We need a small ball screw linear stage for our catalogue. The buyers are machine builders, labs and small automation shops who move a camera, a dispensing head or a part tray back and forth and don't want to build their own axis. Plan on 1,500 a year. It needs 200 mm of usable stroke, and has to carry 20 kg lying flat or 10 kg standing upright, with the load's centre anywhere over the mounting face. It should push 340 N and run at 80 mm/s. Coming back to a spot from the same side, it should land within 0.05 mm.

Buyers bring their own NEMA 23 stepper: 1.2 N m, 200 steps a turn, 38.1 mm spigot, screw holes on a 47.14 mm square, 8 mm shaft 21 mm long. It should bolt straight on. Without the motor, keep the stage under 440 x 140 x 105 mm and 5.5 kg; bench space is what they complain about, so shorter is better. Their plates and frames use M5 screws, and they want to put limit sensors anywhere along the side with M3. It works indoors at 10 to 40 °C, where screws get dropped and glue drips, so nothing falling from above should land on the screw. They must be able to grease it with the load still on. Somebody will also run it into the end at full speed with 20 kg on and the motor still pushing, and no metal should hit metal.

We have mills, lathes, a grinder, saws and an assembly bench. Outside we can get castings, extrusions, sheet metal, mouldings, forgings, printing, plating and anodising, and the usual motion catalogues.

# The design

**What the loads come to**

- Thrust: with a 5 mm lead and 90 % efficiency, 340 N needs 340 × 5 / (2π × 0.9) = 300 N mm, or 0.3 N m. The motor has 1.2 N m.
- Crash: the motor's full torque gives at most 2π × 1,200 / 5 = 1.5 kN. A sudden stop doubles it to about 3 kN, which sizes the structure, not the 340 N. The screw and the rotor hold most of the inertia, so the fixed bearings see nearly as much as the bumpers' mounts.
- Guide: 340 N at the mounting face, 32.5 mm above the screw, tips the carriage with 11 N m.
- Upright: 10 kg weighs 98 N, which leaves 242 N of the thrust for the carriage's own weight, acceleration and friction.

**Getting 200 mm of stroke into a short body**

x runs along the travel and heights count from the underside. The inside length adds up as 64 (coupling and fixed bearings) + 12 (bumper) + 82 (carriage between its bumper faces) + 208 (stroke and 4 mm spare at each end) + 12 (bumper) = 378 mm. Two 11 mm end plates make it 400 mm.

| Choice | Taken | Alternative | Why it loses |
|---|---|---|---|
| Fixed bearing | A bridge that the leading guide block runs under | Solid housing in front of the whole carriage | The carriage would stop 63 mm from its middle, not 25: 438 mm long, just inside the limit |
| Guide | One 15 mm rail under the screw, two blocks in line | A rail on each side of the screw | Two 34 mm blocks, a 48 mm nut flange, two 11.5 mm walls and two 21 mm wings make 181 mm; the limit is 140 |
| Number of blocks | Two, 62 mm apart | One | The 11 N m would act inside one 39 mm block; across two it is a pair of 178 N forces |
| Lead | 5 mm | 10 mm | A full step would be 0.05 mm, the whole repeatability allowance; at 5 mm it is 0.025 mm |
| Protection | Fixed cover with open side gaps | Bellows | The folded bellows take length at both ends |

The 5 mm lead needs 960 rpm for 80 mm/s. That is the price of the finer step.

**A carriage that passes round the cover**

The carriage runs under the cover, leaves through a 10.5 mm gap on each side and rises into two wings. Their tops stand at 93.5 mm, 1.5 mm above the cover, so the user's plate bridges it.

The 7 mm necks in the gaps are the thin place. The notches for the bearing housing and the nut's flange leave 63.5 mm of neck length. With all 20 kg at the face's outer edge, 35.5 mm out, the bending stress is 200 × 35.5 / (63.5 × 7² / 6) = 14 MPa. At the face's far end, 70 mm from the neck's middle, twisting adds 200 × 70 / (63.5 × 7² / 3) = 13 MPa of shear. Both are low for 6061-T6.

The blocks' datum sides bear on one lip of the carriage, and the other lip stands off 0.3 mm. The nut has 0.3 mm of room all round, so it centres itself on the screw before its flange is tightened.

**Holding the screw**

A matched pair of 7001 angular contact bearings takes thrust both ways at the motor end. A retainer clamps the outer rings; two collars and an M12 x 1 lock nut clamp the inner ones.

The tail bearing, a 6000, can slide 1 mm in its pocket. Over a 316 mm span and 30 K, aluminium outgrows steel by 316 × 30 × 11.5e-6 = 0.11 mm, so the screw is never strained.

The bridge stands on two 7.5 mm legs beside its tunnel. It is weakest just behind them, where the foot passes the tunnel in two sides 7.5 mm wide and 26.5 mm high. There 3 kN bends it at 3,000 × 38.25 / (2 × 7.5 × 26.5² / 6) = 65 MPa and adds 8 MPa of direct load. The overturning moment on the base is 3,000 × 51.5 = 155 N m, carried by four M5 screws; tipped toward the motor, the front two take 3.2 kN each.

**Running into the end**

Two polyurethane bumpers at each end meet the carriage. I estimate 1.0 to 1.3 kN/mm for a pair. A constant push on a spring squeezes it to twice the static amount: 2 × 1.5 / 1.0 = 3 mm. The moving mass, the turning screw and the motor's rotor at 80 mm/s add about 0.2 mm. Metal meets after 6 mm, and both blocks are then still on the rail.

**Materials and processes at 1,500 a year**

This volume pays for extrusion dies and one small mould, but not for die casting tools.

| Piece | Material | Process | What it asks of the shape |
|---|---|---|---|
| Base, cover | 6063-T6 | Extruded, milled, anodised | Slots and screw ports run the whole length |
| Carriage | 6061-T6 | Extruded, milled, anodised | Wings and necks come from the die, notches from the mill |
| End plates, bearing housing | 6061-T6 | Milled, anodised | Seats and dowel holes cut in one set-up |
| Retainer, collars, lock nut | C45 | Turned, blackened; collars also ground | Faces square to the bores |
| Bumpers | Polyurethane (TPU) | Moulded | 1° draft |
| Bumper sleeves, lock pads | Brass | Turned from rod | Plain cylinders |
| Label | PET | Printed, die-cut | Flat blank |

Aluminium also settles the mass. The base has about 1,390 mm² of section, so it weighs 1,390 × 378 × 2.7e-6 = 1.4 kg. In steel it would weigh 4.1 kg and break the limit.

**Bought parts**

These are a rolled 16 mm screw of grade C7 with its flanged nut, the rail and blocks, the bearings, a 5 N m jaw coupling with 8 and 10 mm bores, grease nipples, a circlip, caps for the rail's holes, a rubber plug, dowels, slot nuts and screws. The 21 mm motor shaft passes the 11 mm plate and fills its coupling hub.

**Sensors and cables**

The stage has no cables of its own. Four M3 nuts slide in one upper side slot for sensors, whose cables stay still. M5 nuts in the lower and bottom slots hold the stage to its frame.

**Assembly and greasing**

1. Press in the dowels, load the slot nuts, then fit the rail, blocks and carriage.
2. Fit the bearing housing with its bearings already clamped.
3. Feed in the screw with its nut, then fit the second collar and the lock nut.
4. Run the carriage to the motor end and tighten the nut's flange.
5. Fit the tail bearing and tail plate, then the coupling and motor plate.
6. Lower the cover between the wings. It is clamped at the motor end and has 0.8 mm of end play at the tail.

With the carriage at the tail bumpers, all three nipples face holes: two in the tail plate and one in the base's wall.

**Check against the brief**

| Target | Verdict |
|---|---|
| 200 mm stroke | Met, with 4 mm spare at each end |
| 440 x 140 x 105 mm | Met: 400 x 127 x 93.5 mm |
| 5.5 kg | Met by estimate, 4.5 to 4.9 kg; to be weighed |
| 20 kg flat | Met: 14 MPa of bending and 13 MPa of twist in the necks; the guide sees 200 × 63.5 = 13 N m of roll, and one such block takes about 100 N m |
| 10 kg upright | Met under power only: 98 of 340 N, and 98 × 63.5 = 6 N m of yaw on the guide; open until the buyer confirms a motor with a brake, see below |
| 340 N | Met at low speed: 0.3 of 1.2 N m; at 80 mm/s to be tested |
| 80 mm/s | To be tested: a stepper loses torque by 960 rpm |
| 0.05 mm repeatability | To be tested at steady temperature; a 30 K swing alone shifts the tail end by 0.1 mm, so the buyer must re-home close to the spot in use or keep the temperature steadier |
| NEMA 23 bolts straight on | Met: 38.16 mm bore, M4 threads on a 47.14 mm square, 8 mm hub; the cover comes off to clamp the shaft |
| M5 plates and frames, M3 sensors | Met: six M5 threads in the wings, twelve M5 nuts in the base, M3 nuts in a 378 mm slot |
| Nothing falls on the screw | Met from straight above, lying flat; a 0.8 mm slit stays open over the sealed tail bearing. Not shown upright: the buyer's guard must also keep drops out of the side gaps |
| Greasing under load | Met, at the tail end of travel |
| Crash without metal contact | About 3.2 of 6 mm by estimate; to be tested at 10 and 40 °C, as heat softens the bumpers |
| 1,500 a year | Not shown: the processes suit it, but machine and bench hours per stage have to be worked out |

Two dangers stay open, which the stage can't remove by itself. No buyer has yet agreed to bring the guard or the brake, so the label and the catalogue must both ask for them in the words below. They are print, which the model leaves off the label:

- The side gaps stay open to dust and fingertips. The nut's wipers and the blocks' seals face the dust; against fingers, the buyer has to fit a guard: "Moving carriage crushes fingers. Guard its whole travel."
- The screw back-drives, so an upright load drops when power fails, unless the motor has a brake. The buyer's motor has to bring it: "Upright use only with a motor that has a spring-applied brake. Without it, the load drops when power fails."

Trade-offs that I accept:

- The cover must come off to clamp the motor's shaft, so the motor goes on before the payload.
- The nut covers all four screws of the block on the tail side, so changing a block means drawing the nut first.

design.py (build123d, millimetres) builds the pieces and their assembly, and ends with product, the parts list, where each made piece names the folder of its shop programs. Its other words: bodies: what moves as one, the first standing still; joins: how the copies of a body hold; joints: a tree, each at 0 in the pose drawn; flexible: thin and springy; stops: copies that meet at the end of a range; couples: gears, screws, belts and cables; order: each copy with the way it comes from, and how far; show: about six seconds of the product at work; carries: the load of its use; yearly: how many are made in a year; spec: the ratings, loads, sizes and flows of such a product; tools: tool points with their payload; unit: two parts of one bought reducer or screw. Part 1 of 2:

FILE: design.py
"""Semi-enclosed ball screw linear stage, 80 mm class: 200 mm stroke, 16 x 5 screw, 15 mm rail, seat for a NEMA 23 motor.

x runs along the travel, with the motor end at -x. Heights (_Z) are counted from the underside of the base.
"""

import math

from build123d import *


# Outside
LENGTH = 400
PLATE_T = 11
BODY_L = LENGTH - 2 * PLATE_T
END_X = BODY_L / 2
BASE_HALF = 41
WALL_Z = 57
WALL_BEVEL = 2.5
COVER_HALF = BASE_HALF - WALL_BEVEL
TOP_Z = 92
TOP_HALF = 23
SHOULDER_Z = 85
SHOULDER_ANGLE = math.atan2(TOP_Z - SHOULDER_Z, COVER_HALF - TOP_HALF)
SKIRT_Z = 67.5
CROWN_R = 8
SHOULDER_R = 2
EDGE = 0.4  # broken edges and the mouths of holes
DIE_R = 0.5  # least corner of an extrusion

# Travel
AXIS_Z = 61  # the screw's axis
LEAD = 5
STROKE = 200
OVERTRAVEL = 4  # at each end, up to the bumpers
CARRIAGE_X = 26

# Threads: pitch, tap drill, clearance hole and counterbore
PITCH = {3: 0.5, 4: 0.7, 5: 0.8}
TAP_DRILL = {3: 2.5, 4: 3.3, 5: 4.2}
CLEARANCE = {3: 3.4, 4: 4.5, 5: 5.5}
COUNTERBORE = {3: 6, 4: 8}
HEAD_D, KEY = {3: 5.5, 4: 7, 5: 8.5}, {3: 2.5, 4: 3, 5: 4}  # ISO 4762
SUNK_HEAD = {3: 6.72, 4: 8.96}  # ISO 10642
DRILL_PAST = 3  # pitches of drilled hole under a blind thread
DOWEL_D, DOWEL_L = 4, 12  # ISO 2338 m6
DOWEL_PRESS, DOWEL_SLIP = 3.97, 4.03
DOWEL_IN = 6.5  # in the base

# Base
SLOT_OPEN, SLOT_LIP, SLOT_W, SLOT_DEPTH = 5.6, 1.8, 8.5, 6.5  # for square nuts DIN 557 M5
LOWER_SLOT_Z, UPPER_SLOT_Z = 12.5, 42.5
BOTTOM_SLOT_Y = 25
GROOVES_Z, GROOVE_W, GROOVE_DEPTH = (23.5, 36.5), 2.4, 1
CHANNEL_HALF, FLOOR_Z = 29.5, 10
WAIST_Y, WAIST_Z = 32, (26, 47)  # the walls are thinner between their screw ports
PORTS = [(s * 34.5, z) for s in (-1, 1) for z in (21, 51.5)]  # M5
PORT_THREAD = 13
END_DOWELS = [(s * 36.5, 30) for s in (-1, 1)]  # one in each wall
RAIL_Z, RAIL_SEAT_W = 7, 15.05
HOUSING_Z, HOUSING_SEAT_R = 9.5, 5

# Cover and label
COVER_T = 2
COVER_PLAY = 0.8  # at the tail plate, where the cover is free lengthwise: it pulls on neither plate, and lifts out at any tilt
COVER_L = BODY_L - COVER_PLAY
COVER_PORTS = [(s * 33.5, 82) for s in (-1, 1)]  # M3, which clamp the cover to the motor plate
CROWN_PORT, CROWN_PORT_D = (0, 86.5), 3.2  # plain: it slides on the tip of a screw that is tight in the tail plate
COVER_BOSS, COVER_PORT_SLIT, COVER_THREAD = 3, 1.3, 10
LABEL_X, LABEL_L, LABEL_LAP, LABEL_T = -131, 104, 7, 0.2  # blank, and centred across the cover

# End plates: two dowels in reamed holes put each on the screw's axis
STEP_R = 5
PLATE_LIFT = 0.5  # the stage stands on its base alone
PLATE_HOLES = {3: (3.6, 6.5, 4), 5: (5.8, 9.5, 5.5)}  # hole, counterbore and its depth
LEDGE_L, LEDGE_IN, LEDGE_Z, LEDGE_PLAY = 3, 8, 81, 0.2  # two ledges on each plate carry and centre the cover
PILOT_D, MOTOR_SQUARE = 38.16, 47.14  # NEMA 23 flange; H7, for a spigot of 38.1 +-0.05
MOTOR_HOLES = [(s * MOTOR_SQUARE / 2, AXIS_Z + t * MOTOR_SQUARE / 2) for s in (-1, 1) for t in (-1, 1)]
TOP_HOLES = [(-3.2, s * 17) for s in (-1, 1)]  # M3, from the motor plate's inner face
TOP_THREAD = 6
TAIL_SEAT_D, TAIL_SEAT_DEPTH = 26.02, 7  # bearing 6000 floats 1 mm
TAIL_WELL_D, TAIL_WELL_DEPTH = 21, 9.5  # blind, so that no finger reaches the turning circlip
TAIL_X = END_X - 2  # the screw's shoulder at the tail bearing

# Profile rail HGR15 with two blocks HGH15CA
RAIL_W, RAIL_H, RAIL_L, RAIL_X = 15, 15, 344, 16
RAIL_PITCH, RAIL_SCREWS = 60, 6
RAIL_HOLES = [(k - (RAIL_SCREWS - 1) / 2) * RAIL_PITCH for k in range(RAIL_SCREWS)]
RAIL_BORE_D, RAIL_BORE_DEPTH, RAIL_CAP_T = 7.5, 5.3, 1.1
BLOCK_W, BLOCK_H, BLOCK_GAP, BLOCK_L = 34, 28, 4.3, 39.4
BLOCK_CAP_L, BLOCK_SEAL_L, BLOCK_SQUARE, BLOCK_THREAD = 9, 2, 26, 5
BLOCK_HOLES = [(s * BLOCK_SQUARE / 2, t * BLOCK_SQUARE / 2) for s in (-1, 1) for t in (-1, 1)]
BLOCK_X = 31  # each way from the middle of the carriage
BLOCK_Z = RAIL_Z + BLOCK_H
BLOCK_END = BLOCK_X + BLOCK_L / 2 + BLOCK_CAP_L + BLOCK_SEAL_L
NIPPLE_Z = BLOCK_Z - 5.3
CAP_INSET, END_PORT_DEPTH, SIDE_PORT_DEPTH = 0.5, 6, 7  # an end cap has three M4 grease ports, blind until one is pierced for a nipple
CAP_HALF = BLOCK_W / 2 - CAP_INSET
CAP_SCREWS, CAP_SCREW_L, CAP_THREAD = [(s * 12, 15) for s in (-1, 1)], 16, 6  # they hold seal and end cap on a block

# Ball nut SFU1605
NUT_D, NUT_L, FLANGE_D, FLANGE_T, FLANGE_FLATS, NUT_CIRCLE = 28, 42, 48, 10, 40, 38
NUT_HOLES = [(s * NUT_CIRCLE / 2 * math.cos(math.radians(a)), NUT_CIRCLE / 2 * math.sin(math.radians(a))) for s in (-1, 1) for a in (-45, 0, 45)]
OIL_ANGLE = 22.5
OIL_WAY = Vector(0, -math.cos(math.radians(OIL_ANGLE)), math.sin(math.radians(OIL_ANGLE)))
OIL_PORT = Vector(FLANGE_T / 2, 0, 0) + OIL_WAY * FLANGE_D / 2
WIPER_D, WIPER_L = 22, 3
PLUG_D, PLUG_RADIUS, PLUGS = 9, (10, 13), [(-8, 0), (-16, 120), (-24, 240)]

# Carriage
WING_L = 126
WING_IN, WING_OUT, WING_Z, WING_T, WING_BEVEL = 42.5, 63.5, 93.5, 15, 1
WING_GROOVE_Z, WING_GROOVE_DEPTH = (84.5, 87.5), 1.5
INNER_ROW, OUTER_ROW = 48.5, 58.5
WING_M5 = [(x, s * INNER_ROW) for s in (-1, 1) for x in (-48, 0, 48)]
WING_DOWELS = [(x, s * INNER_ROW) for s in (-1, 1) for x in (-31, 31)]
WING_M4 = [(x, s * OUTER_ROW) for s in (-1, 1) for x in (-58.5, -7, 7, 58.5)]
WING_THROUGH = [(x, s * OUTER_ROW) for s in (-1, 1) for x in (-37, -27, 27, 37)]
WING_M5_THREAD, WING_M4_THREAD, WING_DOWEL_D, WING_DOWEL_DEPTH = 10, 8, 6, 10  # depths
NECK_Z, WEB_Y, WEB_Z = (58.5, 65.5), 52, 69.5
SADDLE_HALF, SADDLE_Z, SADDLE_TOP_HALF = 28, 80, 19
LIP_Z, FOOT_Z = 32, 39
LIP_RELIEF = 0.3  # the blocks' ground datum sides bear on the near lip, and the far lip stands off them
SADDLE_X = (-25, 38)  # the bumper face and the nut's face
FOOT_X, TONGUE_HALF, TONGUE_R = (-50, 57), 19, 6.5  # the tongue runs under the bearing housing
NOTCH_HALF, NOTCH_R = 35, 6.5
CHEEK_Z, CHEEK_WELL_D = 50, 10  # a cheek on each side of the nut's flange meets the tail bumpers
FLANGE_WAY_D, FLANGE_SPOT = FLANGE_D + 1, 0.5  # the flange passes between the cheeks to a spot face
SCREW_WAY_D, NUT_SEAT_D, NUT_SEAT_DEPTH, NUT_THREAD = 20, 28.6, 33, 11.5  # the nut centres itself on the screw before it is tightened
INNER_BOLTS = [(s * (BLOCK_X - BLOCK_SQUARE / 2), t * BLOCK_SQUARE / 2) for s in (-1, 1) for t in (-1, 1)]
OUTER_BOLTS = [(s * (BLOCK_X + BLOCK_SQUARE / 2), t * BLOCK_SQUARE / 2) for s in (-1, 1) for t in (-1, 1)]

# Fixed support, with the housing's sizes along x counted from its front face
HOUSING_X = -125
HOUSING_T, HOUSING_L, HOUSING_HALF, HOUSING_TOP_Z, HOUSING_BEVEL, HOUSING_FOOT_T = 21, 62, 28, 81, 10, 26.5
TUNNEL_HALF, TUNNEL_Z, TUNNEL_R, TUNNEL_L = 20.5, 43, 5, 32
HOUSING_SEAT_HALF, HOUSING_SEAT_END = HOUSING_HALF + 0.5, HOUSING_X + HOUSING_SEAT_R
HOUSING_BOLTS = [(x, s * 15) for x in (-56, -38) for s in (-1, 1)]
HOUSING_DOWELS = [(-47, s * 15) for s in (-1, 1)]
BEARING_W, FIXED_BEARING, TAIL_BEARING = 8, (12, 28), (10, 26)  # 7001 and 6000: bore, outside
FIXED_SEAT_D, FIXED_SEAT_DEPTH, SHOULDER_HOLE_D, SHOULDER_RELIEF = 28.01, 17, 23, 1.4
RETAINER_D, RETAINER_T, RETAINER_BORE, RETAINER_CIRCLE, RETAINER_THREAD = 41, 4, 18, 35, 7
SPIGOT_D, SPIGOT_L = 27.9, 1.9  # the flange stays 0.9 off the housing, so the narrowest matched pair to ISO 492 is still clamped
RETAINER_HOLES = [(RETAINER_CIRCLE / 2 * math.cos(math.radians(a)), RETAINER_CIRCLE / 2 * math.sin(math.radians(a))) for a in range(45, 360, 90)]
COLLAR_D, COLLAR_BORE, COLLAR_L = 16.5, 12.03, 6
LOCK_D, LOCK_FLATS, LOCK_L, LOCK_NOSE_D, LOCK_NOSE_L, LOCK_THREAD, LOCK_PITCH = 24, 21, 9, 16.5, 1, 12, 1
LOCK_SCREW_AT, LOCK_ANGLES = (LOCK_L - LOCK_NOSE_L) / 2, (135, 225)
PAD_D, PAD_L = 3, 2
PAIR_X = HOUSING_X - HOUSING_T + FIXED_SEAT_DEPTH - 2 * BEARING_W  # bearings and retainer go in from the motor's side, out of the carriage's reach
LOCK_X = PAIR_X - COLLAR_L - LOCK_L

BUMPER_D, BUMPER_L, BUMPER_FLOOR, BUMPER_WELL_D, BUMPER_DRAFT, BUMPER_THREAD = 16, 12, 3, 6, 1, 6.5
SLEEVE_D, SLEEVE_BORE, SLEEVE_L = 4.4, 3.2, 2.7  # the screw tightens on the sleeve, and squeezes the bumper's floor by a tenth
HOUSING_BUMPERS = [(s * 19.5, AXIS_Z) for s in (-1, 1)]
TAIL_BUMPERS = [(s * 22, 41) for s in (-1, 1)]
TRAVEL = (HOUSING_X + BUMPER_L - SADDLE_X[0] - CARRIAGE_X, END_X - BUMPER_L - FOOT_X[1] - CARRIAGE_X)
assert TRAVEL[1] - TRAVEL[0] == STROKE + 2 * OVERTRAVEL

# Greasing, with cover and payload left on: with the carriage at the tail bumpers, each of the three nipples faces a hole
GREASE_HOLE_D = 10  # for the slim nozzle of the blocks' M4 nipples: one hole in the tail plate, one in the base's far wall
SIDE_NIPPLE_X, SIDE_NOTCH_W = (BLOCK_L + BLOCK_CAP_L) / 2 - BLOCK_X, 14  # the leading block's nipple, in a notch of the carriage's lip
SIDE_HOLE_X = CARRIAGE_X + TRAVEL[1] + SIDE_NIPPLE_X
ELBOW_H, ELBOW_REACH, ELBOW_D, ELBOW_FLATS, ELBOW_THREAD = 6.5, 13, 7, 8, 4  # the nut's nipple, which looks at the tail plate
ELBOW_AXIS = OIL_PORT + OIL_WAY * ELBOW_H
GUN_HOLE, GUN_HOLE_D = (ELBOW_AXIS.Y, AXIS_Z + ELBOW_AXIS.Z), 15  # for a grease gun's 14 mm coupler
BLANK_D, BLANK_L, BLANK_WALL, BLANK_HEAD_D, BLANK_HEAD_T, BLANK_RECESS_D = 15.4, 7, 2, 16.5, 1, 18  # a rubber plug keeps fingers out of it

# Ball screw and coupling
SCREW_D, BALL_R, BALL_CIRCLE = 16, 1.65, 16.4
NUT_BORE = SCREW_D + 0.1
STUB_D, STUB_L, SCREW_THREAD_L, TAIL_L = 10, 11, 12, 10.5
SCREW_FLATS, FLATS_X, FLATS_L = 12, -112, 9  # a spanner holds the screw here while the lock nut is tightened
CLIP_GROOVE_D, CLIP_GROOVE_W, CLIP_T = 9.6, 1.1, 1  # DIN 471 10 x 1
COUPLING_X, COUPLING_D, HUB_L, JAW_L = -191, 25, 10, 10
MOTOR_SHAFT_D = 8  # the stage takes a NEMA 23 stepper with the 8 x 21 shaft; for a 6.35 shaft the same hub is ordered with that bore
CLAMP_Y, CLAMP_SEAT, SLIT_W = 8.5, 4, 1
JAW_ANGLE, JAW_RADIUS, SPIDER_BORE = 45, 6.5, 9
SCREW_X = COUPLING_X + HUB_L + JAW_L  # its driven end
SHOULDER_X = PAIR_X + 2 * BEARING_W + COLLAR_L

# Nuts in the slots
SLOT_NUT_W, SLOT_NUT_T, SENSOR_NUT_L = 8, 4, 10
SENSOR_NUTS_X = (65, 163, 173.5, 184)
SIDE_NUT_X, SIDE_NUT_STEP = -155, 8.8
SIDE_NUTS_X = [SIDE_NUT_X + SIDE_NUT_STEP * k for k in range(4)]
BOTTOM_NUTS_X = (-120, 120)

UP = (Align.CENTER, Align.CENTER, Align.MIN)
DOWN = (Align.CENTER, Align.CENTER, Align.MAX)


def both_sides(half):
    """The corners (y, z, radius) of a symmetric section, from those of its +y half."""
    return half + [(-y, z, r) for y, z, r in reversed(half)]


def both_sides_x(half):
    """The corners (x, y, radius) of a plan that is symmetric about x, from those of its +y half."""
    return [(x, -y, r) for x, y, r in half] + half[::-1]


def outline(corners):
    """A sketch of a polygon whose corners (u, v, radius) are rounded."""
    with BuildSketch() as sketch:
        Polygon(*[c[:2] for c in corners], align=None)
        for radius in sorted({c[2] for c in corners} - {0}):
            spots = [Vector(c[:2]) for c in corners if c[2] == radius]
            fillet([v for v in sketch.vertices() if any((Vector(v) - s).length < 1e-6 for s in spots)], radius)
    return sketch.sketch


def on_end(x, way, spots):
    """Places (y, z) on a face at x that looks along way (+1 or -1)."""
    return Locations(*[Plane((x, y, z), z_dir=(way, 0, 0)).location for y, z in spots])


def on_top(z, spots, x0=0):
    """Places (x, y) on a face at z that looks up."""
    return Locations(*[(x0 + x, y, z) for x, y in spots])


def bore(d, depth, mouth=0):
    """A hole at each current place, with a 45 degree lead-in."""
    Cylinder(d / 2, depth, align=DOWN, mode=Mode.SUBTRACT)
    if mouth:
        Cone(d / 2, d / 2 + mouth, mouth, align=DOWN, mode=Mode.SUBTRACT)


def tapped(size, depth):
    """A blind coarse thread at each current place, with the tap drill's hole under it."""
    bore(TAP_DRILL[size], depth + DRILL_PAST * PITCH[size])
    bore(size, depth, EDGE)


def turned(profile, axis=Axis.Z):
    """A body of revolution from (radius, position along the axis)."""
    with BuildSketch(Plane.XZ) as sketch:
        Polygon(*[p if axis == Axis.Z else p[::-1] for p in profile], align=None)
    revolve(sketch.sketch, axis)


def slot_corners():
    """A T-slot, as (along the face, into the face, radius)."""
    half = [(SLOT_W / 2, SLOT_DEPTH), (SLOT_W / 2, SLOT_LIP), (SLOT_OPEN / 2, SLOT_LIP), (SLOT_OPEN / 2, 0)]
    return [(-a, d, EDGE) for a, d in reversed(half)] + [(a, d, EDGE) for a, d in half]


def base_corners(stock=0):
    """The base's section; the die leaves stock on the underside and in the rail's seat."""
    def side_slot(z):
        return [(BASE_HALF - d, z + a, r) for a, d, r in slot_corners()]

    def groove(z):
        return [(BASE_HALF, z - GROOVE_W / 2, DIE_R), (BASE_HALF - GROOVE_DEPTH, z, DIE_R), (BASE_HALF, z + GROOVE_W / 2, DIE_R)]

    slope, seat = WAIST_Y - CHANNEL_HALF, RAIL_SEAT_W / 2
    return both_sides([
        *[(BOTTOM_SLOT_Y + a, d or -stock, r if d or stock else 0) for a, d, r in slot_corners()],
        (BASE_HALF - EDGE - stock, -stock, 0), (BASE_HALF, EDGE, 0),
        *side_slot(LOWER_SLOT_Z), *groove(GROOVES_Z[0]), *groove(GROOVES_Z[1]), *side_slot(UPPER_SLOT_Z),
        (BASE_HALF, WALL_Z - WALL_BEVEL, 1), (COVER_HALF, WALL_Z, 1), (CHANNEL_HALF, WALL_Z, 1),
        (CHANNEL_HALF, WAIST_Z[1] + 1, 1), (WAIST_Y, WAIST_Z[1] + 1 - slope, 1), (WAIST_Y, WAIST_Z[0] - 1 + slope, 1), (CHANNEL_HALF, WAIST_Z[0] - 1, 1),
        (CHANNEL_HALF, FLOOR_Z, DIE_R), (seat + EDGE, FLOOR_Z, 0), (seat - stock, FLOOR_Z - EDGE - stock, 0), (seat - stock, RAIL_Z + stock, 0),
    ])


def base_section(stock=0):
    with BuildSketch() as section:
        add(outline(base_corners(stock)))
        with Locations(*PORTS):
            Circle(TAP_DRILL[5] / 2, mode=Mode.SUBTRACT)
    return section.sketch


def make_base():
    with BuildPart() as base:
        with BuildSketch(Plane.YZ):
            add(base_section())
        extrude(amount=END_X, both=True)
        # Milled seat of the bearing housing, open to the motor end
        with BuildSketch(Plane.XY.offset(HOUSING_Z)):
            add(outline(both_sides_x([(-END_X, HOUSING_SEAT_HALF, 0), (HOUSING_SEAT_END, HOUSING_SEAT_HALF, HOUSING_SEAT_R)])))
        extrude(amount=FLOOR_Z - HOUSING_Z, mode=Mode.SUBTRACT)
        # Threads and dowel holes of rail, housing and end plates
        with on_top(RAIL_Z, [(x, 0) for x in RAIL_HOLES], RAIL_X):
            bore(4, RAIL_Z, EDGE)
        with on_top(HOUSING_Z, HOUSING_BOLTS, HOUSING_X):
            bore(5, HOUSING_Z, EDGE)
        with on_top(HOUSING_Z, HOUSING_DOWELS, HOUSING_X):
            bore(DOWEL_PRESS, HOUSING_Z, EDGE)
        for way in (-1, 1):
            with on_end(way * END_X, way, PORTS):
                bore(5, PORT_THREAD, EDGE)
            with on_end(way * END_X, way, END_DOWELS):
                bore(DOWEL_PRESS, DOWEL_IN + 1, EDGE)
        # Grease hole for the leading block
        with Locations(Plane((SIDE_HOLE_X, BASE_HALF, NIPPLE_Z), z_dir=(0, 1, 0)).location):
            bore(GREASE_HOLE_D, BASE_HALF - CHANNEL_HALF + 1)
    return base.part


def under_roof(play=0):
    """The corners inside the cover at the two ends of its +y shoulder, moved inward by play."""
    crown, boss_y = TOP_HALF - COVER_T * math.tan(SHOULDER_ANGLE / 2) - play / math.sin(SHOULDER_ANGLE), COVER_PORTS[1][0] - COVER_BOSS - play
    return [(crown, TOP_Z - COVER_T, CROWN_R - COVER_T), (boss_y, TOP_Z - COVER_T - (boss_y - crown) * math.tan(SHOULDER_ANGLE), 1)]


def cover_corners():
    boss_y, boss_z = (v - COVER_BOSS for v in COVER_PORTS[1])
    return both_sides([
        (COVER_BOSS, CROWN_PORT[1] - COVER_BOSS, 1), (COVER_BOSS, TOP_Z - COVER_T, 1), *under_roof(),
        (boss_y, boss_z, COVER_BOSS), (COVER_HALF - COVER_T, boss_z, 1), (COVER_HALF - COVER_T, SKIRT_Z, DIE_R), (COVER_HALF, SKIRT_Z, DIE_R),
        (COVER_HALF, SHOULDER_Z, SHOULDER_R), (TOP_HALF, TOP_Z, CROWN_R),
    ])


def cover_section():
    with BuildSketch() as section:
        add(outline(cover_corners()))
        with Locations(*COVER_PORTS, CROWN_PORT):
            Circle(TAP_DRILL[3] / 2, mode=Mode.SUBTRACT)
            Rectangle(COVER_PORT_SLIT, COVER_BOSS + 1, align=(Align.CENTER, Align.MAX), mode=Mode.SUBTRACT)
    return section.sketch


def make_cover():
    with BuildPart() as cover:
        with BuildSketch(Plane.YZ):
            add(cover_section())
        extrude(amount=COVER_L / 2, both=True)
        with on_end(-COVER_L / 2, -1, COVER_PORTS):
            bore(3, COVER_THREAD)
        with on_end(COVER_L / 2, 1, [CROWN_PORT]):
            bore(CROWN_PORT_D, COVER_THREAD, EDGE)
    return cover.part


def make_label():
    """A blank self-adhesive film, which laps onto both shoulders of the cover."""
    dy, dz = LABEL_LAP * math.cos(SHOULDER_ANGLE), LABEL_LAP * math.sin(SHOULDER_ANGLE)
    ny, nz = LABEL_T * math.sin(SHOULDER_ANGLE), LABEL_T * math.cos(SHOULDER_ANGLE)
    with BuildPart() as label:
        with BuildSketch(Plane.YZ):
            add(outline(both_sides([
                (TOP_HALF, 0, CROWN_R), (TOP_HALF + dy, -dz, 0), (TOP_HALF + dy + ny, nz - dz, 0),
                (TOP_HALF + LABEL_T * math.tan(SHOULDER_ANGLE / 2), LABEL_T, CROWN_R + LABEL_T),
            ])))
        extrude(amount=LABEL_L / 2, both=True)
    return label.part


def plate_corners():
    return both_sides([
        (BASE_HALF, PLATE_LIFT, DIE_R), (BASE_HALF, WALL_Z - WALL_BEVEL, 1), (COVER_HALF, WALL_Z, STEP_R),
        (COVER_HALF, SHOULDER_Z, SHOULDER_R), (TOP_HALF, TOP_Z, CROWN_R),
    ])


def ledge_corners(side):
    """A ledge under the cover's roof and one of its shoulders."""
    crown, shoulder = under_roof(LEDGE_PLAY)
    return [(side * y, z, r) for y, z, r in [(LEDGE_IN, LEDGE_Z, 1), (shoulder[0], LEDGE_Z, 1), shoulder, crown, (LEDGE_IN, crown[1], 1)][::side]]


def end_plate(way):
    """What both end plates share. The inner face lies at x = 0, and the outer one looks along way."""
    with BuildPart() as plate:
        with BuildSketch(Plane.YZ):
            add(outline(plate_corners()))
        extrude(amount=PLATE_T, dir=(way, 0, 0))
        chamfer([e for face in plate.faces().filter_by(Axis.X) for e in face.edges()], EDGE)
        with BuildSketch(Plane.YZ):
            for side in (-1, 1):
                add(outline(ledge_corners(side)))
        extrude(amount=LEDGE_L, dir=(-way, 0, 0))
        with on_end(way * PLATE_T, way, PORTS):
            bore(PLATE_HOLES[5][0], PLATE_T)
            bore(*PLATE_HOLES[5][1:])
        with on_end(0, -way, END_DOWELS):
            bore(DOWEL_SLIP, PLATE_T, EDGE)
    return plate.part


def make_motor_plate():
    with BuildPart() as plate:
        add(end_plate(-1))
        with on_end(-PLATE_T, -1, [(0, AXIS_Z)]):
            bore(PILOT_D, PLATE_T, EDGE)
        with on_end(-PLATE_T, -1, MOTOR_HOLES):
            bore(4, PLATE_T + LEDGE_L, EDGE)
        with on_end(-PLATE_T, -1, COVER_PORTS):
            bore(PLATE_HOLES[3][0], PLATE_T)
            bore(*PLATE_HOLES[3][1:])
        with on_top(TOP_Z, TOP_HOLES):
            tapped(3, TOP_THREAD)
    return plate.part


def make_tail_plate():
    with BuildPart() as plate:
        add(end_plate(1))
        with on_end(0, -1, [(0, AXIS_Z)]):
            bore(TAIL_SEAT_D, TAIL_SEAT_DEPTH, EDGE)
            bore(TAIL_WELL_D, TAIL_WELL_DEPTH)
        with on_end(0, -1, [(0, NIPPLE_Z)]):
            bore(GREASE_HOLE_D, PLATE_T)
        with on_end(PLATE_T, 1, [GUN_HOLE]):
            bore(GUN_HOLE_D, PLATE_T)
            bore(BLANK_RECESS_D, BLANK_HEAD_T)
        with on_end(PLATE_T, 1, [CROWN_PORT]):
            bore(3, PLATE_T)  # tapped: the screw's head seats here, and its tip holds the cover down
            bore(*PLATE_HOLES[3][1:])
        with on_end(0, -1, TAIL_BUMPERS):
            tapped(3, BUMPER_THREAD)
    return plate.part


def carriage_corners(stock=0):
    """The carriage's section; the die leaves stock on the wings' tops and in the blocks' seat."""
    seat, under, top, groove = BLOCK_W / 2 - stock, WING_Z - WING_T, WING_Z + stock, WING_IN + WING_GROOVE_DEPTH
    bevel = WING_BEVEL + stock
    return both_sides([
        (seat, BLOCK_Z - stock, 0), (seat, LIP_Z + EDGE + stock, 0), (seat + EDGE + stock, LIP_Z, 0),
        (SADDLE_HALF, LIP_Z, DIE_R), (SADDLE_HALF, NECK_Z[0], 1),
        (WING_IN, NECK_Z[0], 2), (WEB_Y, WEB_Z, 2), (WEB_Y, under, 2), (WING_OUT, under, DIE_R),
        (WING_OUT, top - bevel, 0), (WING_OUT - bevel, top, 0), (WING_IN + bevel, top, 0), (WING_IN, top - bevel, 0),
        (WING_IN, WING_GROOVE_Z[1], DIE_R), (groove, WING_GROOVE_Z[1], DIE_R), (groove, WING_GROOVE_Z[0], DIE_R), (WING_IN, WING_GROOVE_Z[0], DIE_R),
        (WING_IN, NECK_Z[1], 3), (SADDLE_HALF, NECK_Z[1], 3), (SADDLE_TOP_HALF, SADDLE_Z, 2),
    ])


def carriage_section(stock=0):
    with BuildSketch() as section:
        add(outline(carriage_corners(stock)))
        with Locations((0, AXIS_Z)):
            Circle(SCREW_WAY_D / 2, mode=Mode.SUBTRACT)
    return section.sketch


def make_carriage():
    end = WING_L / 2
    with BuildPart() as carriage:
        with BuildSketch(Plane.YZ):
            add(carriage_section())
        extrude(amount=end, both=True)
        # Notches for the bearing housing and for the nut's flange
        with BuildSketch(Plane.XY.offset(FOOT_Z)):
            add(outline(both_sides_x([(-end, NOTCH_HALF, 0), (SADDLE_X[0], NOTCH_HALF, NOTCH_R)])))
        extrude(amount=SADDLE_Z - FOOT_Z, mode=Mode.SUBTRACT)
        with BuildSketch(Plane.XY.offset(CHEEK_Z)):
            add(outline(both_sides_x([(SADDLE_X[1] + FLANGE_SPOT, NOTCH_HALF, NOTCH_R), (end, NOTCH_HALF, 0)])))
        extrude(amount=SADDLE_Z - CHEEK_Z, mode=Mode.SUBTRACT)
        # The foot ends in a tongue toward the motor, and in a bumper face toward the tail
        with BuildSketch(Plane.XY.offset(LIP_Z)):
            Rectangle(WING_L, 2 * NOTCH_HALF)
            add(outline(both_sides_x([
                (FOOT_X[0], TONGUE_HALF, 0), (SADDLE_X[0], TONGUE_HALF, TONGUE_R), (SADDLE_X[0], NOTCH_HALF, 0), (FOOT_X[1], NOTCH_HALF, 0),
            ])), mode=Mode.SUBTRACT)
        extrude(amount=CHEEK_Z - LIP_Z, mode=Mode.SUBTRACT)
        # Way for the nut's flange between the cheeks
        with BuildSketch(Plane.YZ.offset(SADDLE_X[1])) as flange_way:
            with Locations((0, AXIS_Z)):
                Circle(FLANGE_WAY_D / 2)
            with Locations((0, FOOT_Z)):
                Rectangle(FLANGE_WAY_D, FOOT_Z, align=(Align.CENTER, Align.MAX), mode=Mode.SUBTRACT)
            fillet(flange_way.vertices().group_by(Axis.Y)[0], NOTCH_R)
        extrude(amount=FOOT_X[1] - SADDLE_X[1], mode=Mode.SUBTRACT)
        # Relief of the far lip
        with Locations((0, 0, LIP_Z)):
            Box(WING_L, BLOCK_W / 2 + LIP_RELIEF, BLOCK_Z - LIP_Z, align=(Align.CENTER, Align.MIN, Align.MIN), mode=Mode.SUBTRACT)
        # Notch in the far lip for the leading block's nipple
        with Locations((SIDE_NIPPLE_X, 0, LIP_Z)):
            Box(SIDE_NOTCH_W, SADDLE_HALF, BLOCK_Z - LIP_Z, align=(Align.CENTER, Align.MIN, Align.MIN), mode=Mode.SUBTRACT)
        # Screws into the guide blocks
        with on_top(FOOT_Z, INNER_BOLTS + OUTER_BOLTS):
            bore(CLEARANCE[4], FOOT_Z - BLOCK_Z)
        with on_top(SADDLE_Z, INNER_BOLTS):
            bore(COUNTERBORE[4], SADDLE_Z - FOOT_Z)
        with on_top(CHEEK_Z, OUTER_BOLTS[2:]):
            bore(CHEEK_WELL_D, CHEEK_Z - FOOT_Z)
        with on_top(FOOT_Z, OUTER_BOLTS):
            bore(CLEARANCE[4], FOOT_Z - BLOCK_Z, (SUNK_HEAD[4] - CLEARANCE[4]) / 2)
        # Seat of the ball nut SFU1605
        with on_end(SADDLE_X[1], 1, [(0, AXIS_Z)]):
            bore(NUT_SEAT_D, NUT_SEAT_DEPTH, EDGE)
        with on_end(SADDLE_X[1], 1, [(y, AXIS_Z + z) for y, z in NUT_HOLES]):
            tapped(5, NUT_THREAD)
        # The user's holes
        with on_top(WING_Z, WING_M5):
            tapped(5, WING_M5_THREAD)
        with on_top(WING_Z, WING_M4):
            tapped(4, WING_M4_THREAD)
        with on_top(WING_Z, WING_DOWELS):
            bore(WING_DOWEL_D, WING_DOWEL_DEPTH, EDGE)
        with on_top(WING_Z, WING_THROUGH):
            bore(CLEARANCE[5], WING_T, EDGE)
    return carriage.part


def housing_corners():
    return both_sides([(HOUSING_HALF, HOUSING_Z, DIE_R), (HOUSING_HALF, HOUSING_TOP_Z - HOUSING_BEVEL, 2), (HOUSING_HALF - HOUSING_BEVEL, HOUSING_TOP_Z, 2)])


def make_bearing_housing():
    """A bridge over the rail, which the leading guide block runs under. Its front face lies at x = 0."""
    foot_top = HOUSING_Z + HOUSING_FOOT_T
    with BuildPart() as housing:
        with BuildSketch(Plane.YZ):
            add(outline(housing_corners()))
        extrude(amount=HOUSING_L, dir=(-1, 0, 0))
        with Locations((-HOUSING_T, 0, foot_top)):
            Box(HOUSING_L, 2 * HOUSING_HALF, HOUSING_TOP_Z, align=(Align.MAX, Align.CENTER, Align.MIN), mode=Mode.SUBTRACT)
        with BuildSketch(Plane.YZ):
            add(outline(both_sides([(TUNNEL_HALF, HOUSING_Z, 0), (TUNNEL_HALF, TUNNEL_Z, TUNNEL_R)])))
        extrude(amount=TUNNEL_L, dir=(-1, 0, 0), mode=Mode.SUBTRACT)
        with on_end(-HOUSING_T, -1, [(0, AXIS_Z)]):
            bore(FIXED_SEAT_D, FIXED_SEAT_DEPTH, EDGE)  # H7 for two bearings 7001
            bore(SHOULDER_HOLE_D, FIXED_SEAT_DEPTH + SHOULDER_RELIEF)
            bore(RETAINER_BORE, HOUSING_T)  # a gap seal round the collar, as in the retainer
        with on_end(-HOUSING_T, -1, [(y, AXIS_Z + z) for y, z in RETAINER_HOLES]):
            tapped(3, RETAINER_THREAD)
        with on_end(0, 1, HOUSING_BUMPERS):
            tapped(3, BUMPER_THREAD)
        with on_top(foot_top, HOUSING_BOLTS):
            bore(CLEARANCE[5], HOUSING_FOOT_T)
        with Locations(*[Plane((x, y, HOUSING_Z), z_dir=(0, 0, -1)).location for x, y in HOUSING_DOWELS]):
            bore(DOWEL_SLIP, HOUSING_FOOT_T, EDGE)
    return housing.part


def make_bearing_retainer():
    """Its spigot, which ends at z = 0, clamps the outer rings; its bore is a gap seal round the collar."""
    top, r = SPIGOT_L + RETAINER_T, RETAINER_D / 2
    with BuildPart() as retainer:
        turned([
            (SHOULDER_HOLE_D / 2, 0), (SPIGOT_D / 2 - 0.3, 0), (SPIGOT_D / 2, 0.3), (SPIGOT_D / 2, SPIGOT_L), (r - EDGE, SPIGOT_L), (r, SPIGOT_L + EDGE),
            (r, top - EDGE), (r - EDGE, top), (RETAINER_BORE / 2, top), (RETAINER_BORE / 2, SPIGOT_L), (SHOULDER_HOLE_D / 2, SPIGOT_L),
        ])
        with on_top(top, RETAINER_HOLES):
            bore(CLEARANCE[3], RETAINER_T)
    return retainer.part


def make_collar():
    with BuildPart() as collar:
        Cylinder(COLLAR_D / 2, COLLAR_L, align=UP)
        Hole(COLLAR_BORE / 2)
        chamfer(collar.edges().filter_by(GeomType.CIRCLE).group_by(SortBy.RADIUS)[0], EDGE)
    return collar.part


def make_lock_nut():
    """M12 x 1, with a nose at the top that bears on the collar."""
    r, bore_r, body = LOCK_D / 2, LOCK_THREAD / 2, LOCK_L - LOCK_NOSE_L
    with BuildPart() as nut:
        turned([(bore_r, 0), (r - EDGE, 0), (r, EDGE), (r, body - EDGE), (r - EDGE, body), (LOCK_NOSE_D / 2, body), (LOCK_NOSE_D / 2, LOCK_L), (bore_r, LOCK_L)])
        Box(LOCK_D + 1, LOCK_FLATS, LOCK_L, align=UP, mode=Mode.INTERSECT)
        with Locations(*[Rot(Z=a) * Pos(r, 0, LOCK_SCREW_AT) * Rot(Y=90) for a in LOCK_ANGLES]):
            bore(4, r - 4)
    return nut.part


def make_lock_pad():
    with BuildPart() as pad:
        Cylinder(PAD_D / 2, PAD_L, align=UP)
    return pad.part


def make_bumper():
    lean = math.tan(math.radians(BUMPER_DRAFT))
    with BuildPart() as bumper:
        turned([
            (SLEEVE_D / 2, 0), (BUMPER_D / 2, 0), (BUMPER_D / 2 - BUMPER_L * lean, BUMPER_L),
            (BUMPER_WELL_D / 2 + (BUMPER_L - BUMPER_FLOOR) * lean, BUMPER_L), (BUMPER_WELL_D / 2, BUMPER_FLOOR), (SLEEVE_D / 2 + BUMPER_FLOOR * lean, BUMPER_FLOOR),
        ])
        fillet(bumper.edges().group_by(Axis.Z)[-1], 0.5)
    return bumper.part


def make_bumper_sleeve():
    with BuildPart() as sleeve:
        Cylinder(SLEEVE_D / 2, SLEEVE_L, align=UP)
        Hole(SLEEVE_BORE / 2)
    return sleeve.part


# Bought parts; their balls and ball returns are left out


def make_ball_screw():
    """Rolled screw 16 x 5, right-handed, along z from its driven end."""
    r, journal, tail = SCREW_D / 2, FIXED_BEARING[0] / 2, TAIL_BEARING[0] / 2
    start, end = SHOULDER_X - SCREW_X, TAIL_X - SCREW_X
    clip, tip = end + BEARING_W, end + TAIL_L
    with BuildPart() as one_turn:
        with BuildLine() as path:
            Helix(LEAD, LEAD, BALL_CIRCLE / 2)
        with BuildSketch(Plane.XZ):
            with Locations((BALL_CIRCLE / 2, 0)):
                Circle(BALL_R)
        sweep(path=path.line, is_frenet=True)
    with BuildPart() as screw:
        turned([
            (0, 0), (STUB_D / 2 - 0.5, 0), (STUB_D / 2, 0.5), (STUB_D / 2, STUB_L), (journal - 0.5, STUB_L), (journal, STUB_L + 0.5), (journal, start),
            (r, start), (r, end - 1), (r - 1, end), (tail, end), (tail, clip), (CLIP_GROOVE_D / 2, clip), (CLIP_GROOVE_D / 2, clip + CLIP_GROOVE_W),
            (tail, clip + CLIP_GROOVE_W), (tail, tip - 0.5), (tail - 0.5, tip), (0, tip),
        ])
        with Locations(*[Pos(Z=start + LEAD * k) * Rot(Z=90) for k in range(-1, round((end - start) / LEAD) + 1)]):
            add(one_turn.part, mode=Mode.SUBTRACT)
        with Locations(*[(0, s * (SCREW_FLATS + SCREW_D) / 2, FLATS_X - SCREW_X) for s in (-1, 1)]):
            Box(2 * SCREW_D, SCREW_D, FLATS_L, align=UP, mode=Mode.SUBTRACT)
    return screw.part


def make_ball_nut():
    """Along x; the flange bears at x = 0."""
    r, bore_r, back = NUT_D / 2, NUT_BORE / 2, FLANGE_T - NUT_L
    with BuildPart() as nut:
        turned([
            (WIPER_D / 2, back), (r - 0.5, back), (r, back + 0.5), (r, 0), (FLANGE_D / 2, 0), (FLANGE_D / 2, FLANGE_T - 0.5), (FLANGE_D / 2 - 0.5, FLANGE_T),
            (WIPER_D / 2, FLANGE_T), (WIPER_D / 2, FLANGE_T - WIPER_L), (bore_r, FLANGE_T - WIPER_L), (bore_r, back + WIPER_L), (WIPER_D / 2, back + WIPER_L),
        ], Axis.X)
        Box(2 * NUT_L, FLANGE_D + 1, FLANGE_FLATS, mode=Mode.INTERSECT)
        with on_end(FLANGE_T, 1, NUT_HOLES):
            bore(CLEARANCE[5], FLANGE_T)
        with Locations(*[Pos(X=x) * Rot(X=a) * Pos(Z=r) for x, a in PLUGS]):
            bore(PLUG_D, r - PLUG_RADIUS[0])
        with Locations(Pos(X=FLANGE_T / 2) * Rot(X=90 - OIL_ANGLE) * Pos(Z=FLANGE_D / 2)):
            bore(6, 6)
            bore(2, FLANGE_D / 2 - bore_r + 1)
    return nut.part


def make_nut_wiper():
    with BuildPart() as wiper:
        Cylinder(WIPER_D / 2, WIPER_L, align=UP)
        Hole(NUT_BORE / 2)
    return wiper.part


def make_return_plug():
    with BuildPart() as plug:
        Cylinder(PLUG_D / 2, PLUG_RADIUS[1] - PLUG_RADIUS[0], align=UP)
    return plug.part


def rail_section(play=0):
    r = RAIL_W / 2
    with BuildSketch() as section:
        add(outline(both_sides([(r - 0.5, 0, 0), (r, 0.5, 0), (r, 4.5, 0), (r - 2, 6.5, 0), (r - 2, 9, 0), (r, 11, 0), (r, 13.5, 0), (r - 1.5, RAIL_H, 0)])))
        if play:
            offset(amount=play, kind=Kind.INTERSECTION)
    return section.sketch


def make_rail():
    with BuildPart() as rail:
        with BuildSketch(Plane.YZ):
            add(rail_section())
        extrude(amount=RAIL_L / 2, both=True)
        with on_top(RAIL_H, [(x, 0) for x in RAIL_HOLES]):
            bore(CLEARANCE[4], RAIL_H)
            bore(RAIL_BORE_D, RAIL_BORE_DEPTH)
    return rail.part


def make_rail_cap():
    with BuildPart() as cap:
        Cylinder(RAIL_BORE_D / 2, RAIL_CAP_T, align=DOWN)
    return cap.part


def block_section(inset, play):
    """Round the rail, whose underside is at z = 0."""
    with BuildSketch() as section:
        add(outline(both_sides([(BLOCK_W / 2 - inset, BLOCK_GAP, 0.5), (BLOCK_W / 2 - inset, BLOCK_H - inset, 0.5 + inset)])))
        add(rail_section(play), mode=Mode.SUBTRACT)
    return section.sketch


def make_guide_block():
    with BuildPart() as block:
        with BuildSketch(Plane.YZ):
            add(block_section(0, 0.04))
        extrude(amount=BLOCK_L / 2, both=True)
        with on_top(BLOCK_H, BLOCK_HOLES):
            bore(4, BLOCK_THREAD)
        for way in (-1, 1):
            with on_end(way * BLOCK_L / 2, way, CAP_SCREWS):
                bore(3, CAP_THREAD)
    return block.part


def make_block_end_cap():
    with BuildPart() as cap:
        with BuildSketch(Plane.YZ):
            add(block_section(CAP_INSET, 0.4))
        extrude(amount=BLOCK_CAP_L)
        with on_end(BLOCK_CAP_L, 1, [(0, NIPPLE_Z - RAIL_Z)]):
            bore(4, END_PORT_DEPTH)
        with Locations(*[Plane((BLOCK_CAP_L / 2, s * CAP_HALF, NIPPLE_Z - RAIL_Z), z_dir=(0, s, 0)).location for s in (-1, 1)]):
            bore(4, SIDE_PORT_DEPTH)
        with on_end(BLOCK_CAP_L, 1, CAP_SCREWS):
            bore(CLEARANCE[3], BLOCK_CAP_L)
    return cap.part


def make_block_seal():
    with BuildPart() as seal:
        with BuildSketch(Plane.YZ):
            add(block_section(1, 0.04))
            with Locations((0, NIPPLE_Z - RAIL_Z)):
                Circle(2.1, mode=Mode.SUBTRACT)
        extrude(amount=BLOCK_SEAL_L)
        with on_end(BLOCK_SEAL_L, 1, CAP_SCREWS):
            bore(CLEARANCE[3], BLOCK_SEAL_L, (SUNK_HEAD[3] - CLEARANCE[3]) / 2)
    return seal.part


def make_nipple(size, thread_l, flats, height):
    """A straight grease nipple; its hexagon bears at z = 0."""
    head, hexagon = 0.42 * flats, 0.35 * height
    with BuildPart() as nipple:
        turned([
            (0.5, -thread_l), (size / 2, -thread_l), (size / 2, 0), (0.7 * head, 0), (0.7 * head, 0.55 * height), (head, 0.7 * height),
            (head, 0.8 * height), (0.6 * head, height), (0.5, height),
        ])
        with BuildSketch():
            RegularPolygon(flats / 2, 6, major_radius=False)
            Circle(0.5, mode=Mode.SUBTRACT)
        extrude(amount=hexagon)
    return nipple.part


def make_elbow_nipple():
    """A 90 degree grease nipple M6; its hexagon bears at z = 0, and its DIN 71412 cone head looks along +x."""
    head, neck, duct, tip = 3.25, 2.4, 1, ELBOW_REACH
    with BuildPart() as spout:
        turned([(0, 0), (neck, 0), (neck, tip - 5), (head, tip - 3.5), (head, tip - 2.5), (2, tip), (0, tip)], Axis.X)
    with BuildPart() as nipple:
        turned([(0, -ELBOW_THREAD), (3, -ELBOW_THREAD), (3, 0), (ELBOW_D / 2, 0), (ELBOW_D / 2, ELBOW_H + ELBOW_D / 2), (0, ELBOW_H + ELBOW_D / 2)])
        fillet(nipple.edges().group_by(Axis.Z)[-1], 1)
        with BuildSketch():
            RegularPolygon(ELBOW_FLATS / 2, 6, major_radius=False, rotation=30)
        extrude(amount=2.5)
        with Locations((0, 0, ELBOW_H)):
            add(spout.part)
            bore(2 * duct, ELBOW_H + ELBOW_THREAD)
        with on_end(tip, 1, [(0, ELBOW_H)]):
            bore(duct, tip)
    return nipple.part


def make_blanking_plug():
    """Its head bears at z = 0."""
    r, hollow, head = BLANK_D / 2, BLANK_D / 2 - BLANK_WALL, BLANK_HEAD_D / 2
    with BuildPart() as plug:
        turned([(0, 0), (hollow, 0), (hollow, -BLANK_L), (r - 0.7, -BLANK_L), (r, 1 - BLANK_L), (r, 0), (head, 0), (head, BLANK_HEAD_T), (0, BLANK_HEAD_T)])
    return plug.part


def make_inner_ring(d, outside):
    with BuildPart() as ring:
        Cylinder((d + 0.32 * (outside - d)) / 2, BEARING_W, align=UP)
        Hole(d / 2)
    return ring.part


def make_outer_ring(d, outside):
    """Its balls and two recessed seals are drawn as one with it"""
    r, land, lip, w = outside / 2, (outside - 0.28 * (outside - d)) / 2, (d + 0.32 * (outside - d)) / 2 + 0.05, BEARING_W
    with BuildPart() as ring:
        turned([(lip, 0.3), (land, 0.3), (land, 0), (r - 0.3, 0), (r, 0.3), (r, w - 0.3), (r - 0.3, w), (land, w), (land, w - 0.3), (lip, w - 0.3)])
    return ring.part


def make_circlip():
    with BuildPart() as clip:
        with BuildSketch():
            with Locations((0.4, 0)):
                Circle(6.2)
            with Locations((-6.2, -2.2), (-6.2, 2.2)):
                Circle(1.6)
                Circle(0.75, mode=Mode.SUBTRACT)
            Circle(CLIP_GROOVE_D / 2, mode=Mode.SUBTRACT)
            Rectangle(10, 1.4, align=(Align.MAX, Align.CENTER), mode=Mode.SUBTRACT)
        extrude(amount=CLIP_T)
    return clip.part


def sectors(angles, width, inner):
    """Ring sectors of the coupling, width degrees wide."""
    with BuildSketch() as sketch:
        for a in angles:
            Polygon((0, 0), *[(COUPLING_D * math.cos(math.radians(a + s * width / 2)), COUPLING_D * math.sin(math.radians(a + s * width / 2))) for s in (-1, 1)], align=None)
        Circle(COUPLING_D / 2, mode=Mode.INTERSECT)
        Circle(inner, mode=Mode.SUBTRACT)
    return sketch.sketch


def make_coupling_hub(d):
    """Along x from its outer face, slit toward +y and clamped from above."""
    with BuildPart() as hub:
        turned([(d / 2 + 0.3, 0), (COUPLING_D / 2 - 0.5, 0), (COUPLING_D / 2, 0.5), (COUPLING_D / 2, HUB_L), (d / 2, HUB_L), (d / 2, 0.3)], Axis.X)
        with BuildSketch(Plane.YZ.offset(HUB_L)):
            add(sectors((45, 225), JAW_ANGLE, JAW_RADIUS))
        extrude(amount=JAW_L - 1)
        Box(HUB_L, COUPLING_D, SLIT_W, align=(Align.MIN, Align.MIN, Align.CENTER), mode=Mode.SUBTRACT)
        with Locations((HUB_L / 2, CLAMP_Y, CLAMP_SEAT)):
            Cylinder(COUNTERBORE[3] / 2, COUPLING_D, align=UP, mode=Mode.SUBTRACT)
            bore(CLEARANCE[3], CLAMP_SEAT)
            bore(3, COUPLING_D)
    return hub.part


def make_coupling_spider():
    with BuildPart() as spider:
        with BuildSketch(Plane.YZ):
            add(sectors(range(0, 360, 90), 90 - JAW_ANGLE, SPIDER_BORE / 2))
            Circle(JAW_RADIUS - 0.2)
            Circle(SPIDER_BORE / 2, mode=Mode.SUBTRACT)
        extrude(amount=JAW_L)
    return spider.part


def socket(z, flats, depth):
    with BuildSketch(Plane.XY.offset(z)) as sketch:
        RegularPolygon(flats / 2, 6, major_radius=False)
    extrude(sketch.sketch, amount=-depth, mode=Mode.SUBTRACT)


def make_cap_screw(size, length):
    """ISO 4762."""
    r, head, tip = size / 2, HEAD_D[size] / 2, 0.12 * size
    with BuildPart() as screw:
        turned([(0, -length), (r - tip, -length), (r, tip - length), (r, 0), (head, 0), (head, 0.9 * size), (0.9 * head, size), (0, size)])
        socket(size, KEY[size], 0.55 * size)
    return screw.part


def make_countersunk_screw(size, length):
    """ISO 10642."""
    r, head, tip = size / 2, SUNK_HEAD[size] / 2, 0.1 * size
    with BuildPart() as screw:
        turned([(0, -length), (r - tip, -length), (r, tip - length), (r, r - head), (head, 0), (0, 0)])
        socket(0, KEY[size] - 0.5, 0.44 * size)
    return screw.part


def make_set_screw():
    """ISO 4026 M4 x 4."""
    with BuildPart() as screw:
        turned([(0, -4), (1.52, -4), (2, -3.52), (2, 0), (0, 0)])
        socket(0, 2, 1.5)
    return screw.part


def make_dowel():
    with BuildPart() as dowel:
        Cylinder(DOWEL_D / 2, DOWEL_L, align=UP)
        chamfer(dowel.edges().filter_by(GeomType.CIRCLE), EDGE)
    return dowel.part


def make_slot_nut(size, length):
    with BuildPart() as nut:
        Box(length, SLOT_NUT_W, SLOT_NUT_T, align=UP)
        fillet(nut.edges().filter_by(Axis.Z), DIE_R)
        Hole(size / 2)
    return nut.part


def along_x(x, y=0, z=AXIS_Z, way=1):
    """Lays a piece's z along +x or -x."""
    return Pos(x, y, z) * Rot(Y=90 * way)


def in_side_slot(x, z, side):
    """A nut that lies on the floor of a side slot."""
    return Pos(x, side * (BASE_HALF - SLOT_LIP - 0.1), z - (SLOT_W - SLOT_NUT_W) / 2) * Rot(X=90 * side)

if __name__ == "__main__":
    m3x8, m3x10, m3x16 = (make_cap_screw(3, length) for length in (8, 10, 16))
    m4x8, m4x16 = (make_cap_screw(4, length) for length in (8, 16))
    m5x16, m5x20, m5x35 = (make_cap_screw(5, length) for length in (16, 20, 35))
    sunk_screw, seal_screw = make_countersunk_screw(4, 8), make_countersunk_screw(3, CAP_SCREW_L)
    set_screw, dowel = make_set_screw(), make_dowel()
    square_nut, sensor_nut = make_slot_nut(5, SLOT_NUT_W), make_slot_nut(3, SENSOR_NUT_L)
    block, end_cap, seal, rail_cap = make_guide_block(), make_block_end_cap(), make_block_seal(), make_rail_cap()
    wiper, plug, block_nipple = make_nut_wiper(), make_return_plug(), make_nipple(4, 6, 5, 5.3)
    inner_ring, outer_ring = make_inner_ring(*FIXED_BEARING), make_outer_ring(*FIXED_BEARING)
    collar, pad, bumper, sleeve = make_collar(), make_lock_pad(), make_bumper(), make_bumper_sleeve()

    at_carriage = Pos(X=CARRIAGE_X)
    at_blocks = [at_carriage * Pos(s * BLOCK_X, 0, RAIL_Z) for s in (-1, 1)]
    at_block_ends = [place * Rot(Z=a) for place in at_blocks for a in (180, 0)]
    at_nut = at_carriage * Pos(SADDLE_X[1], 0, AXIS_Z)
    at_pair = [along_x(PAIR_X + k * BEARING_W) for k in range(2)]
    at_retainer = along_x(PAIR_X, way=-1)
    at_lock_screws = [along_x(LOCK_X) * Rot(Z=a) * Pos(LOCK_THREAD / 2, 0, LOCK_SCREW_AT) * Rot(Y=90) for a in LOCK_ANGLES]
    at_bumpers = [along_x(HOUSING_X, y, z) for y, z in HOUSING_BUMPERS] + [along_x(END_X, y, z, -1) for y, z in TAIL_BUMPERS]
    at_hubs = [Pos(COUPLING_X, 0, AXIS_Z), Pos(COUPLING_X + 2 * HUB_L + JAW_L, 0, AXIS_Z) * Rot(Z=180)]

    assembly = Compound(children=[
        Location() * make_base(),  # Base-1
        Pos(X=-COVER_PLAY / 2) * make_cover(),  # Cover-1
        Pos(LABEL_X, 0, TOP_Z) * make_label(),  # Label-1
        Pos(X=-END_X) * make_motor_plate(),  # Motor plate-1
        Pos(X=END_X) * make_tail_plate(),  # Tail plate-1
        along_x(LENGTH / 2 - BLANK_HEAD_T, *GUN_HOLE) * make_blanking_plug(),  # Blanking plug-1
        *[along_x(s * (LENGTH / 2 - PLATE_HOLES[5][2]), y, z, s) * m5x16 for s in (-1, 1) for y, z in PORTS],  # Plate screw
        *[along_x(s * (LENGTH / 2 - PLATE_HOLES[3][2]), y, z, s) * m3x16 for s, spots in ((-1, COVER_PORTS), (1, [CROWN_PORT])) for y, z in spots],  # Cover screw
        *[along_x(s * (END_X - DOWEL_IN), y, z, s) * dowel for s in (-1, 1) for y, z in END_DOWELS],  # Dowel
        *[Pos(HOUSING_X + x, y, HOUSING_Z - DOWEL_IN) * dowel for x, y in HOUSING_DOWELS],  # Dowel
        *[in_side_slot(x, UPPER_SLOT_Z, -1) * sensor_nut for x in SENSOR_NUTS_X],  # Sensor nut
        *[in_side_slot(x, LOWER_SLOT_Z, s) * square_nut for s in (-1, 1) for x in SIDE_NUTS_X],  # Square nut
        *[Pos(x, s * BOTTOM_SLOT_Y, SLOT_LIP) * square_nut for s in (-1, 1) for x in BOTTOM_NUTS_X],  # Square nut
        Pos(RAIL_X, 0, RAIL_Z) * make_rail(),  # Rail-1
        *[Pos(RAIL_X + x, 0, RAIL_Z + RAIL_H - RAIL_BORE_DEPTH) * m4x16 for x in RAIL_HOLES],  # Rail screw
        *[Pos(RAIL_X + x, 0, RAIL_Z + RAIL_H - 0.1) * rail_cap for x in RAIL_HOLES],  # Rail cap
        Pos(X=HOUSING_X) * make_bearing_housing(),  # Bearing housing-1
        *[Pos(HOUSING_X + x, y, HOUSING_Z + HOUSING_FOOT_T) * m5x35 for x, y in HOUSING_BOLTS],  # Housing screw
        *[place * outer_ring for place in at_pair],  # Fixed bearing outer ring
        at_retainer * make_bearing_retainer(),  # Bearing retainer-1
        *[at_retainer * Pos(x, y, SPIGOT_L + RETAINER_T) * m3x10 for x, y in RETAINER_HOLES],  # Retainer screw
        along_x(TAIL_X) * make_outer_ring(*TAIL_BEARING),  # Tail bearing outer ring-1
        *[place * bumper for place in at_bumpers],  # Bumper
        *[place * sleeve for place in at_bumpers],  # Bumper sleeve
        *[place * Pos(Z=SLEEVE_L) * m3x8 for place in at_bumpers],  # Bumper screw
        along_x(SCREW_X) * make_ball_screw(),  # Ball screw-1
        *[place * inner_ring for place in at_pair],  # Fixed bearing inner ring
        *[along_x(x) * collar for x in (PAIR_X + 2 * BEARING_W, PAIR_X - COLLAR_L)],  # Collar
        along_x(LOCK_X) * make_lock_nut(),  # Lock nut-1
        *[place * pad for place in at_lock_screws],  # Lock pad
        *[place * Pos(Z=PAD_L + 4) * set_screw for place in at_lock_screws],  # Set screw
        along_x(TAIL_X) * make_inner_ring(*TAIL_BEARING),  # Tail bearing inner ring-1
        along_x(TAIL_X + BEARING_W) * make_circlip(),  # Circlip-1
        at_hubs[0] * make_coupling_hub(MOTOR_SHAFT_D),  # Coupling motor hub-1
        at_hubs[0] * Pos(X=HUB_L) * make_coupling_spider(),  # Coupling spider-1
        at_hubs[1] * make_coupling_hub(STUB_D),  # Coupling screw hub-1
        *[place * Pos(HUB_L / 2, CLAMP_Y, CLAMP_SEAT) * m3x10 for place in at_hubs],  # Clamp screw
        at_carriage * make_carriage(),  # Carriage-1
        *[place * block for place in at_blocks],  # Guide block
        *[place * Pos(X=BLOCK_L / 2) * end_cap for place in at_block_ends],  # Block end cap
        *[place * Pos(X=BLOCK_L / 2 + BLOCK_CAP_L) * seal for place in at_block_ends],  # Block seal
        *[place * along_x(BLOCK_END - BLOCK_X, y, z) * seal_screw for place in at_block_ends for y, z in CAP_SCREWS],  # Block seal screw
        at_carriage * Pos(SIDE_NIPPLE_X, CAP_HALF, NIPPLE_Z) * Rot(X=-90) * block_nipple,  # Block nipple-1
        at_carriage * along_x(BLOCK_END, 0, NIPPLE_Z) * block_nipple,  # Block nipple-2
        *[at_carriage * Pos(x, y, FOOT_Z) * m4x8 for x, y in INNER_BOLTS],  # Block screw
        *[at_carriage * Pos(x, y, FOOT_Z) * sunk_screw for x, y in OUTER_BOLTS],  # Sunk block screw
        at_nut * make_ball_nut(),  # Ball nut-1
        *[at_nut * along_x(x, 0, 0) * wiper for x in (FLANGE_T - NUT_L, FLANGE_T - WIPER_L)],  # Nut wiper
        *[at_nut * Pos(X=x) * Rot(X=a) * Pos(Z=PLUG_RADIUS[0]) * plug for x, a in PLUGS],  # Return plug
        at_nut * Pos(OIL_PORT) * Rot(X=90 - OIL_ANGLE) * make_elbow_nipple(),  # Nut nipple-1
        *[at_nut * along_x(FLANGE_T, y, z) * m5x20 for y, z in NUT_HOLES],  # Flange screw
    ])


def copies(name, last, first=1):
    return [f"{name}-{k}" for k in range(first, last + 1)]


def thread(male, d, pitch, start, end):
    return {"male": male, "d": d, "pitch": pitch, "from": list(start), "to": list(end)}


def put(names, way, travel, **more):
    return {"put": names, "from": list(way), "travel": travel, **more}


def radial(angle):
    """The way of a lock nut's set screw in the product."""
    return (0, math.sin(math.radians(angle)), -math.cos(math.radians(angle)))


ABOVE, MOTOR_END, TAIL_END, FAR_SIDE = (0, 0, 1), (-1, 0, 0), (1, 0, 0), (0, 1, 0)
BALL_SCREW = "ball screw SFU1605 C7 with flanged nut, ends machined to drawing"
GUIDE = f"profile rail guide HGR15 x {RAIL_L} with two blocks HGH15CA"
ANGULAR = "angular contact ball bearing 7001 2RS, 12 x 28 x 8, matched pair"
COUPLING = "clamping jaw coupling D25 L30, bores 8 and 10, 5 N m"
ANODISED = "satin aluminium"
BLOCK_PARTS = [
    [f"Guide block-{k}", *copies("Block end cap", 2 * k, 2 * k - 1), *copies("Block seal", 2 * k, 2 * k - 1), *copies("Block seal screw", 4 * k, 4 * k - 3)]
    for k in (1, 2)
]
NUT_PARTS = ["Ball nut-1", *copies("Nut wiper", 2), *copies("Return plug", 3)]
COUPLING_PARTS = ["Coupling screw hub-1", "Coupling spider-1", "Coupling motor hub-1"]

product = {
    "name": "Ball screw linear stage, 200 mm stroke",
    "yearly": 1500,
    "pieces": {
        "Base": {"folder": "base", "material": "aluminium 6063-T6", "finish": ANODISED},
        "Cover": {"folder": "cover", "material": "aluminium 6063-T6", "finish": ANODISED},
        "Motor plate": {"folder": "motor_plate", "material": "aluminium 6061-T6", "finish": ANODISED},
        "Tail plate": {"folder": "tail_plate", "material": "aluminium 6061-T6", "finish": ANODISED},
        "Carriage": {"folder": "carriage", "material": "aluminium 6061-T6", "finish": ANODISED},
        "Bearing housing": {"folder": "bearing_housing", "material": "aluminium 6061-T6", "finish": ANODISED},
        "Bearing retainer": {"folder": "bearing_retainer", "material": "steel C45", "finish": "blackened steel"},
        "Collar": {"folder": "collar", "material": "steel C45", "finish": "blackened steel"},
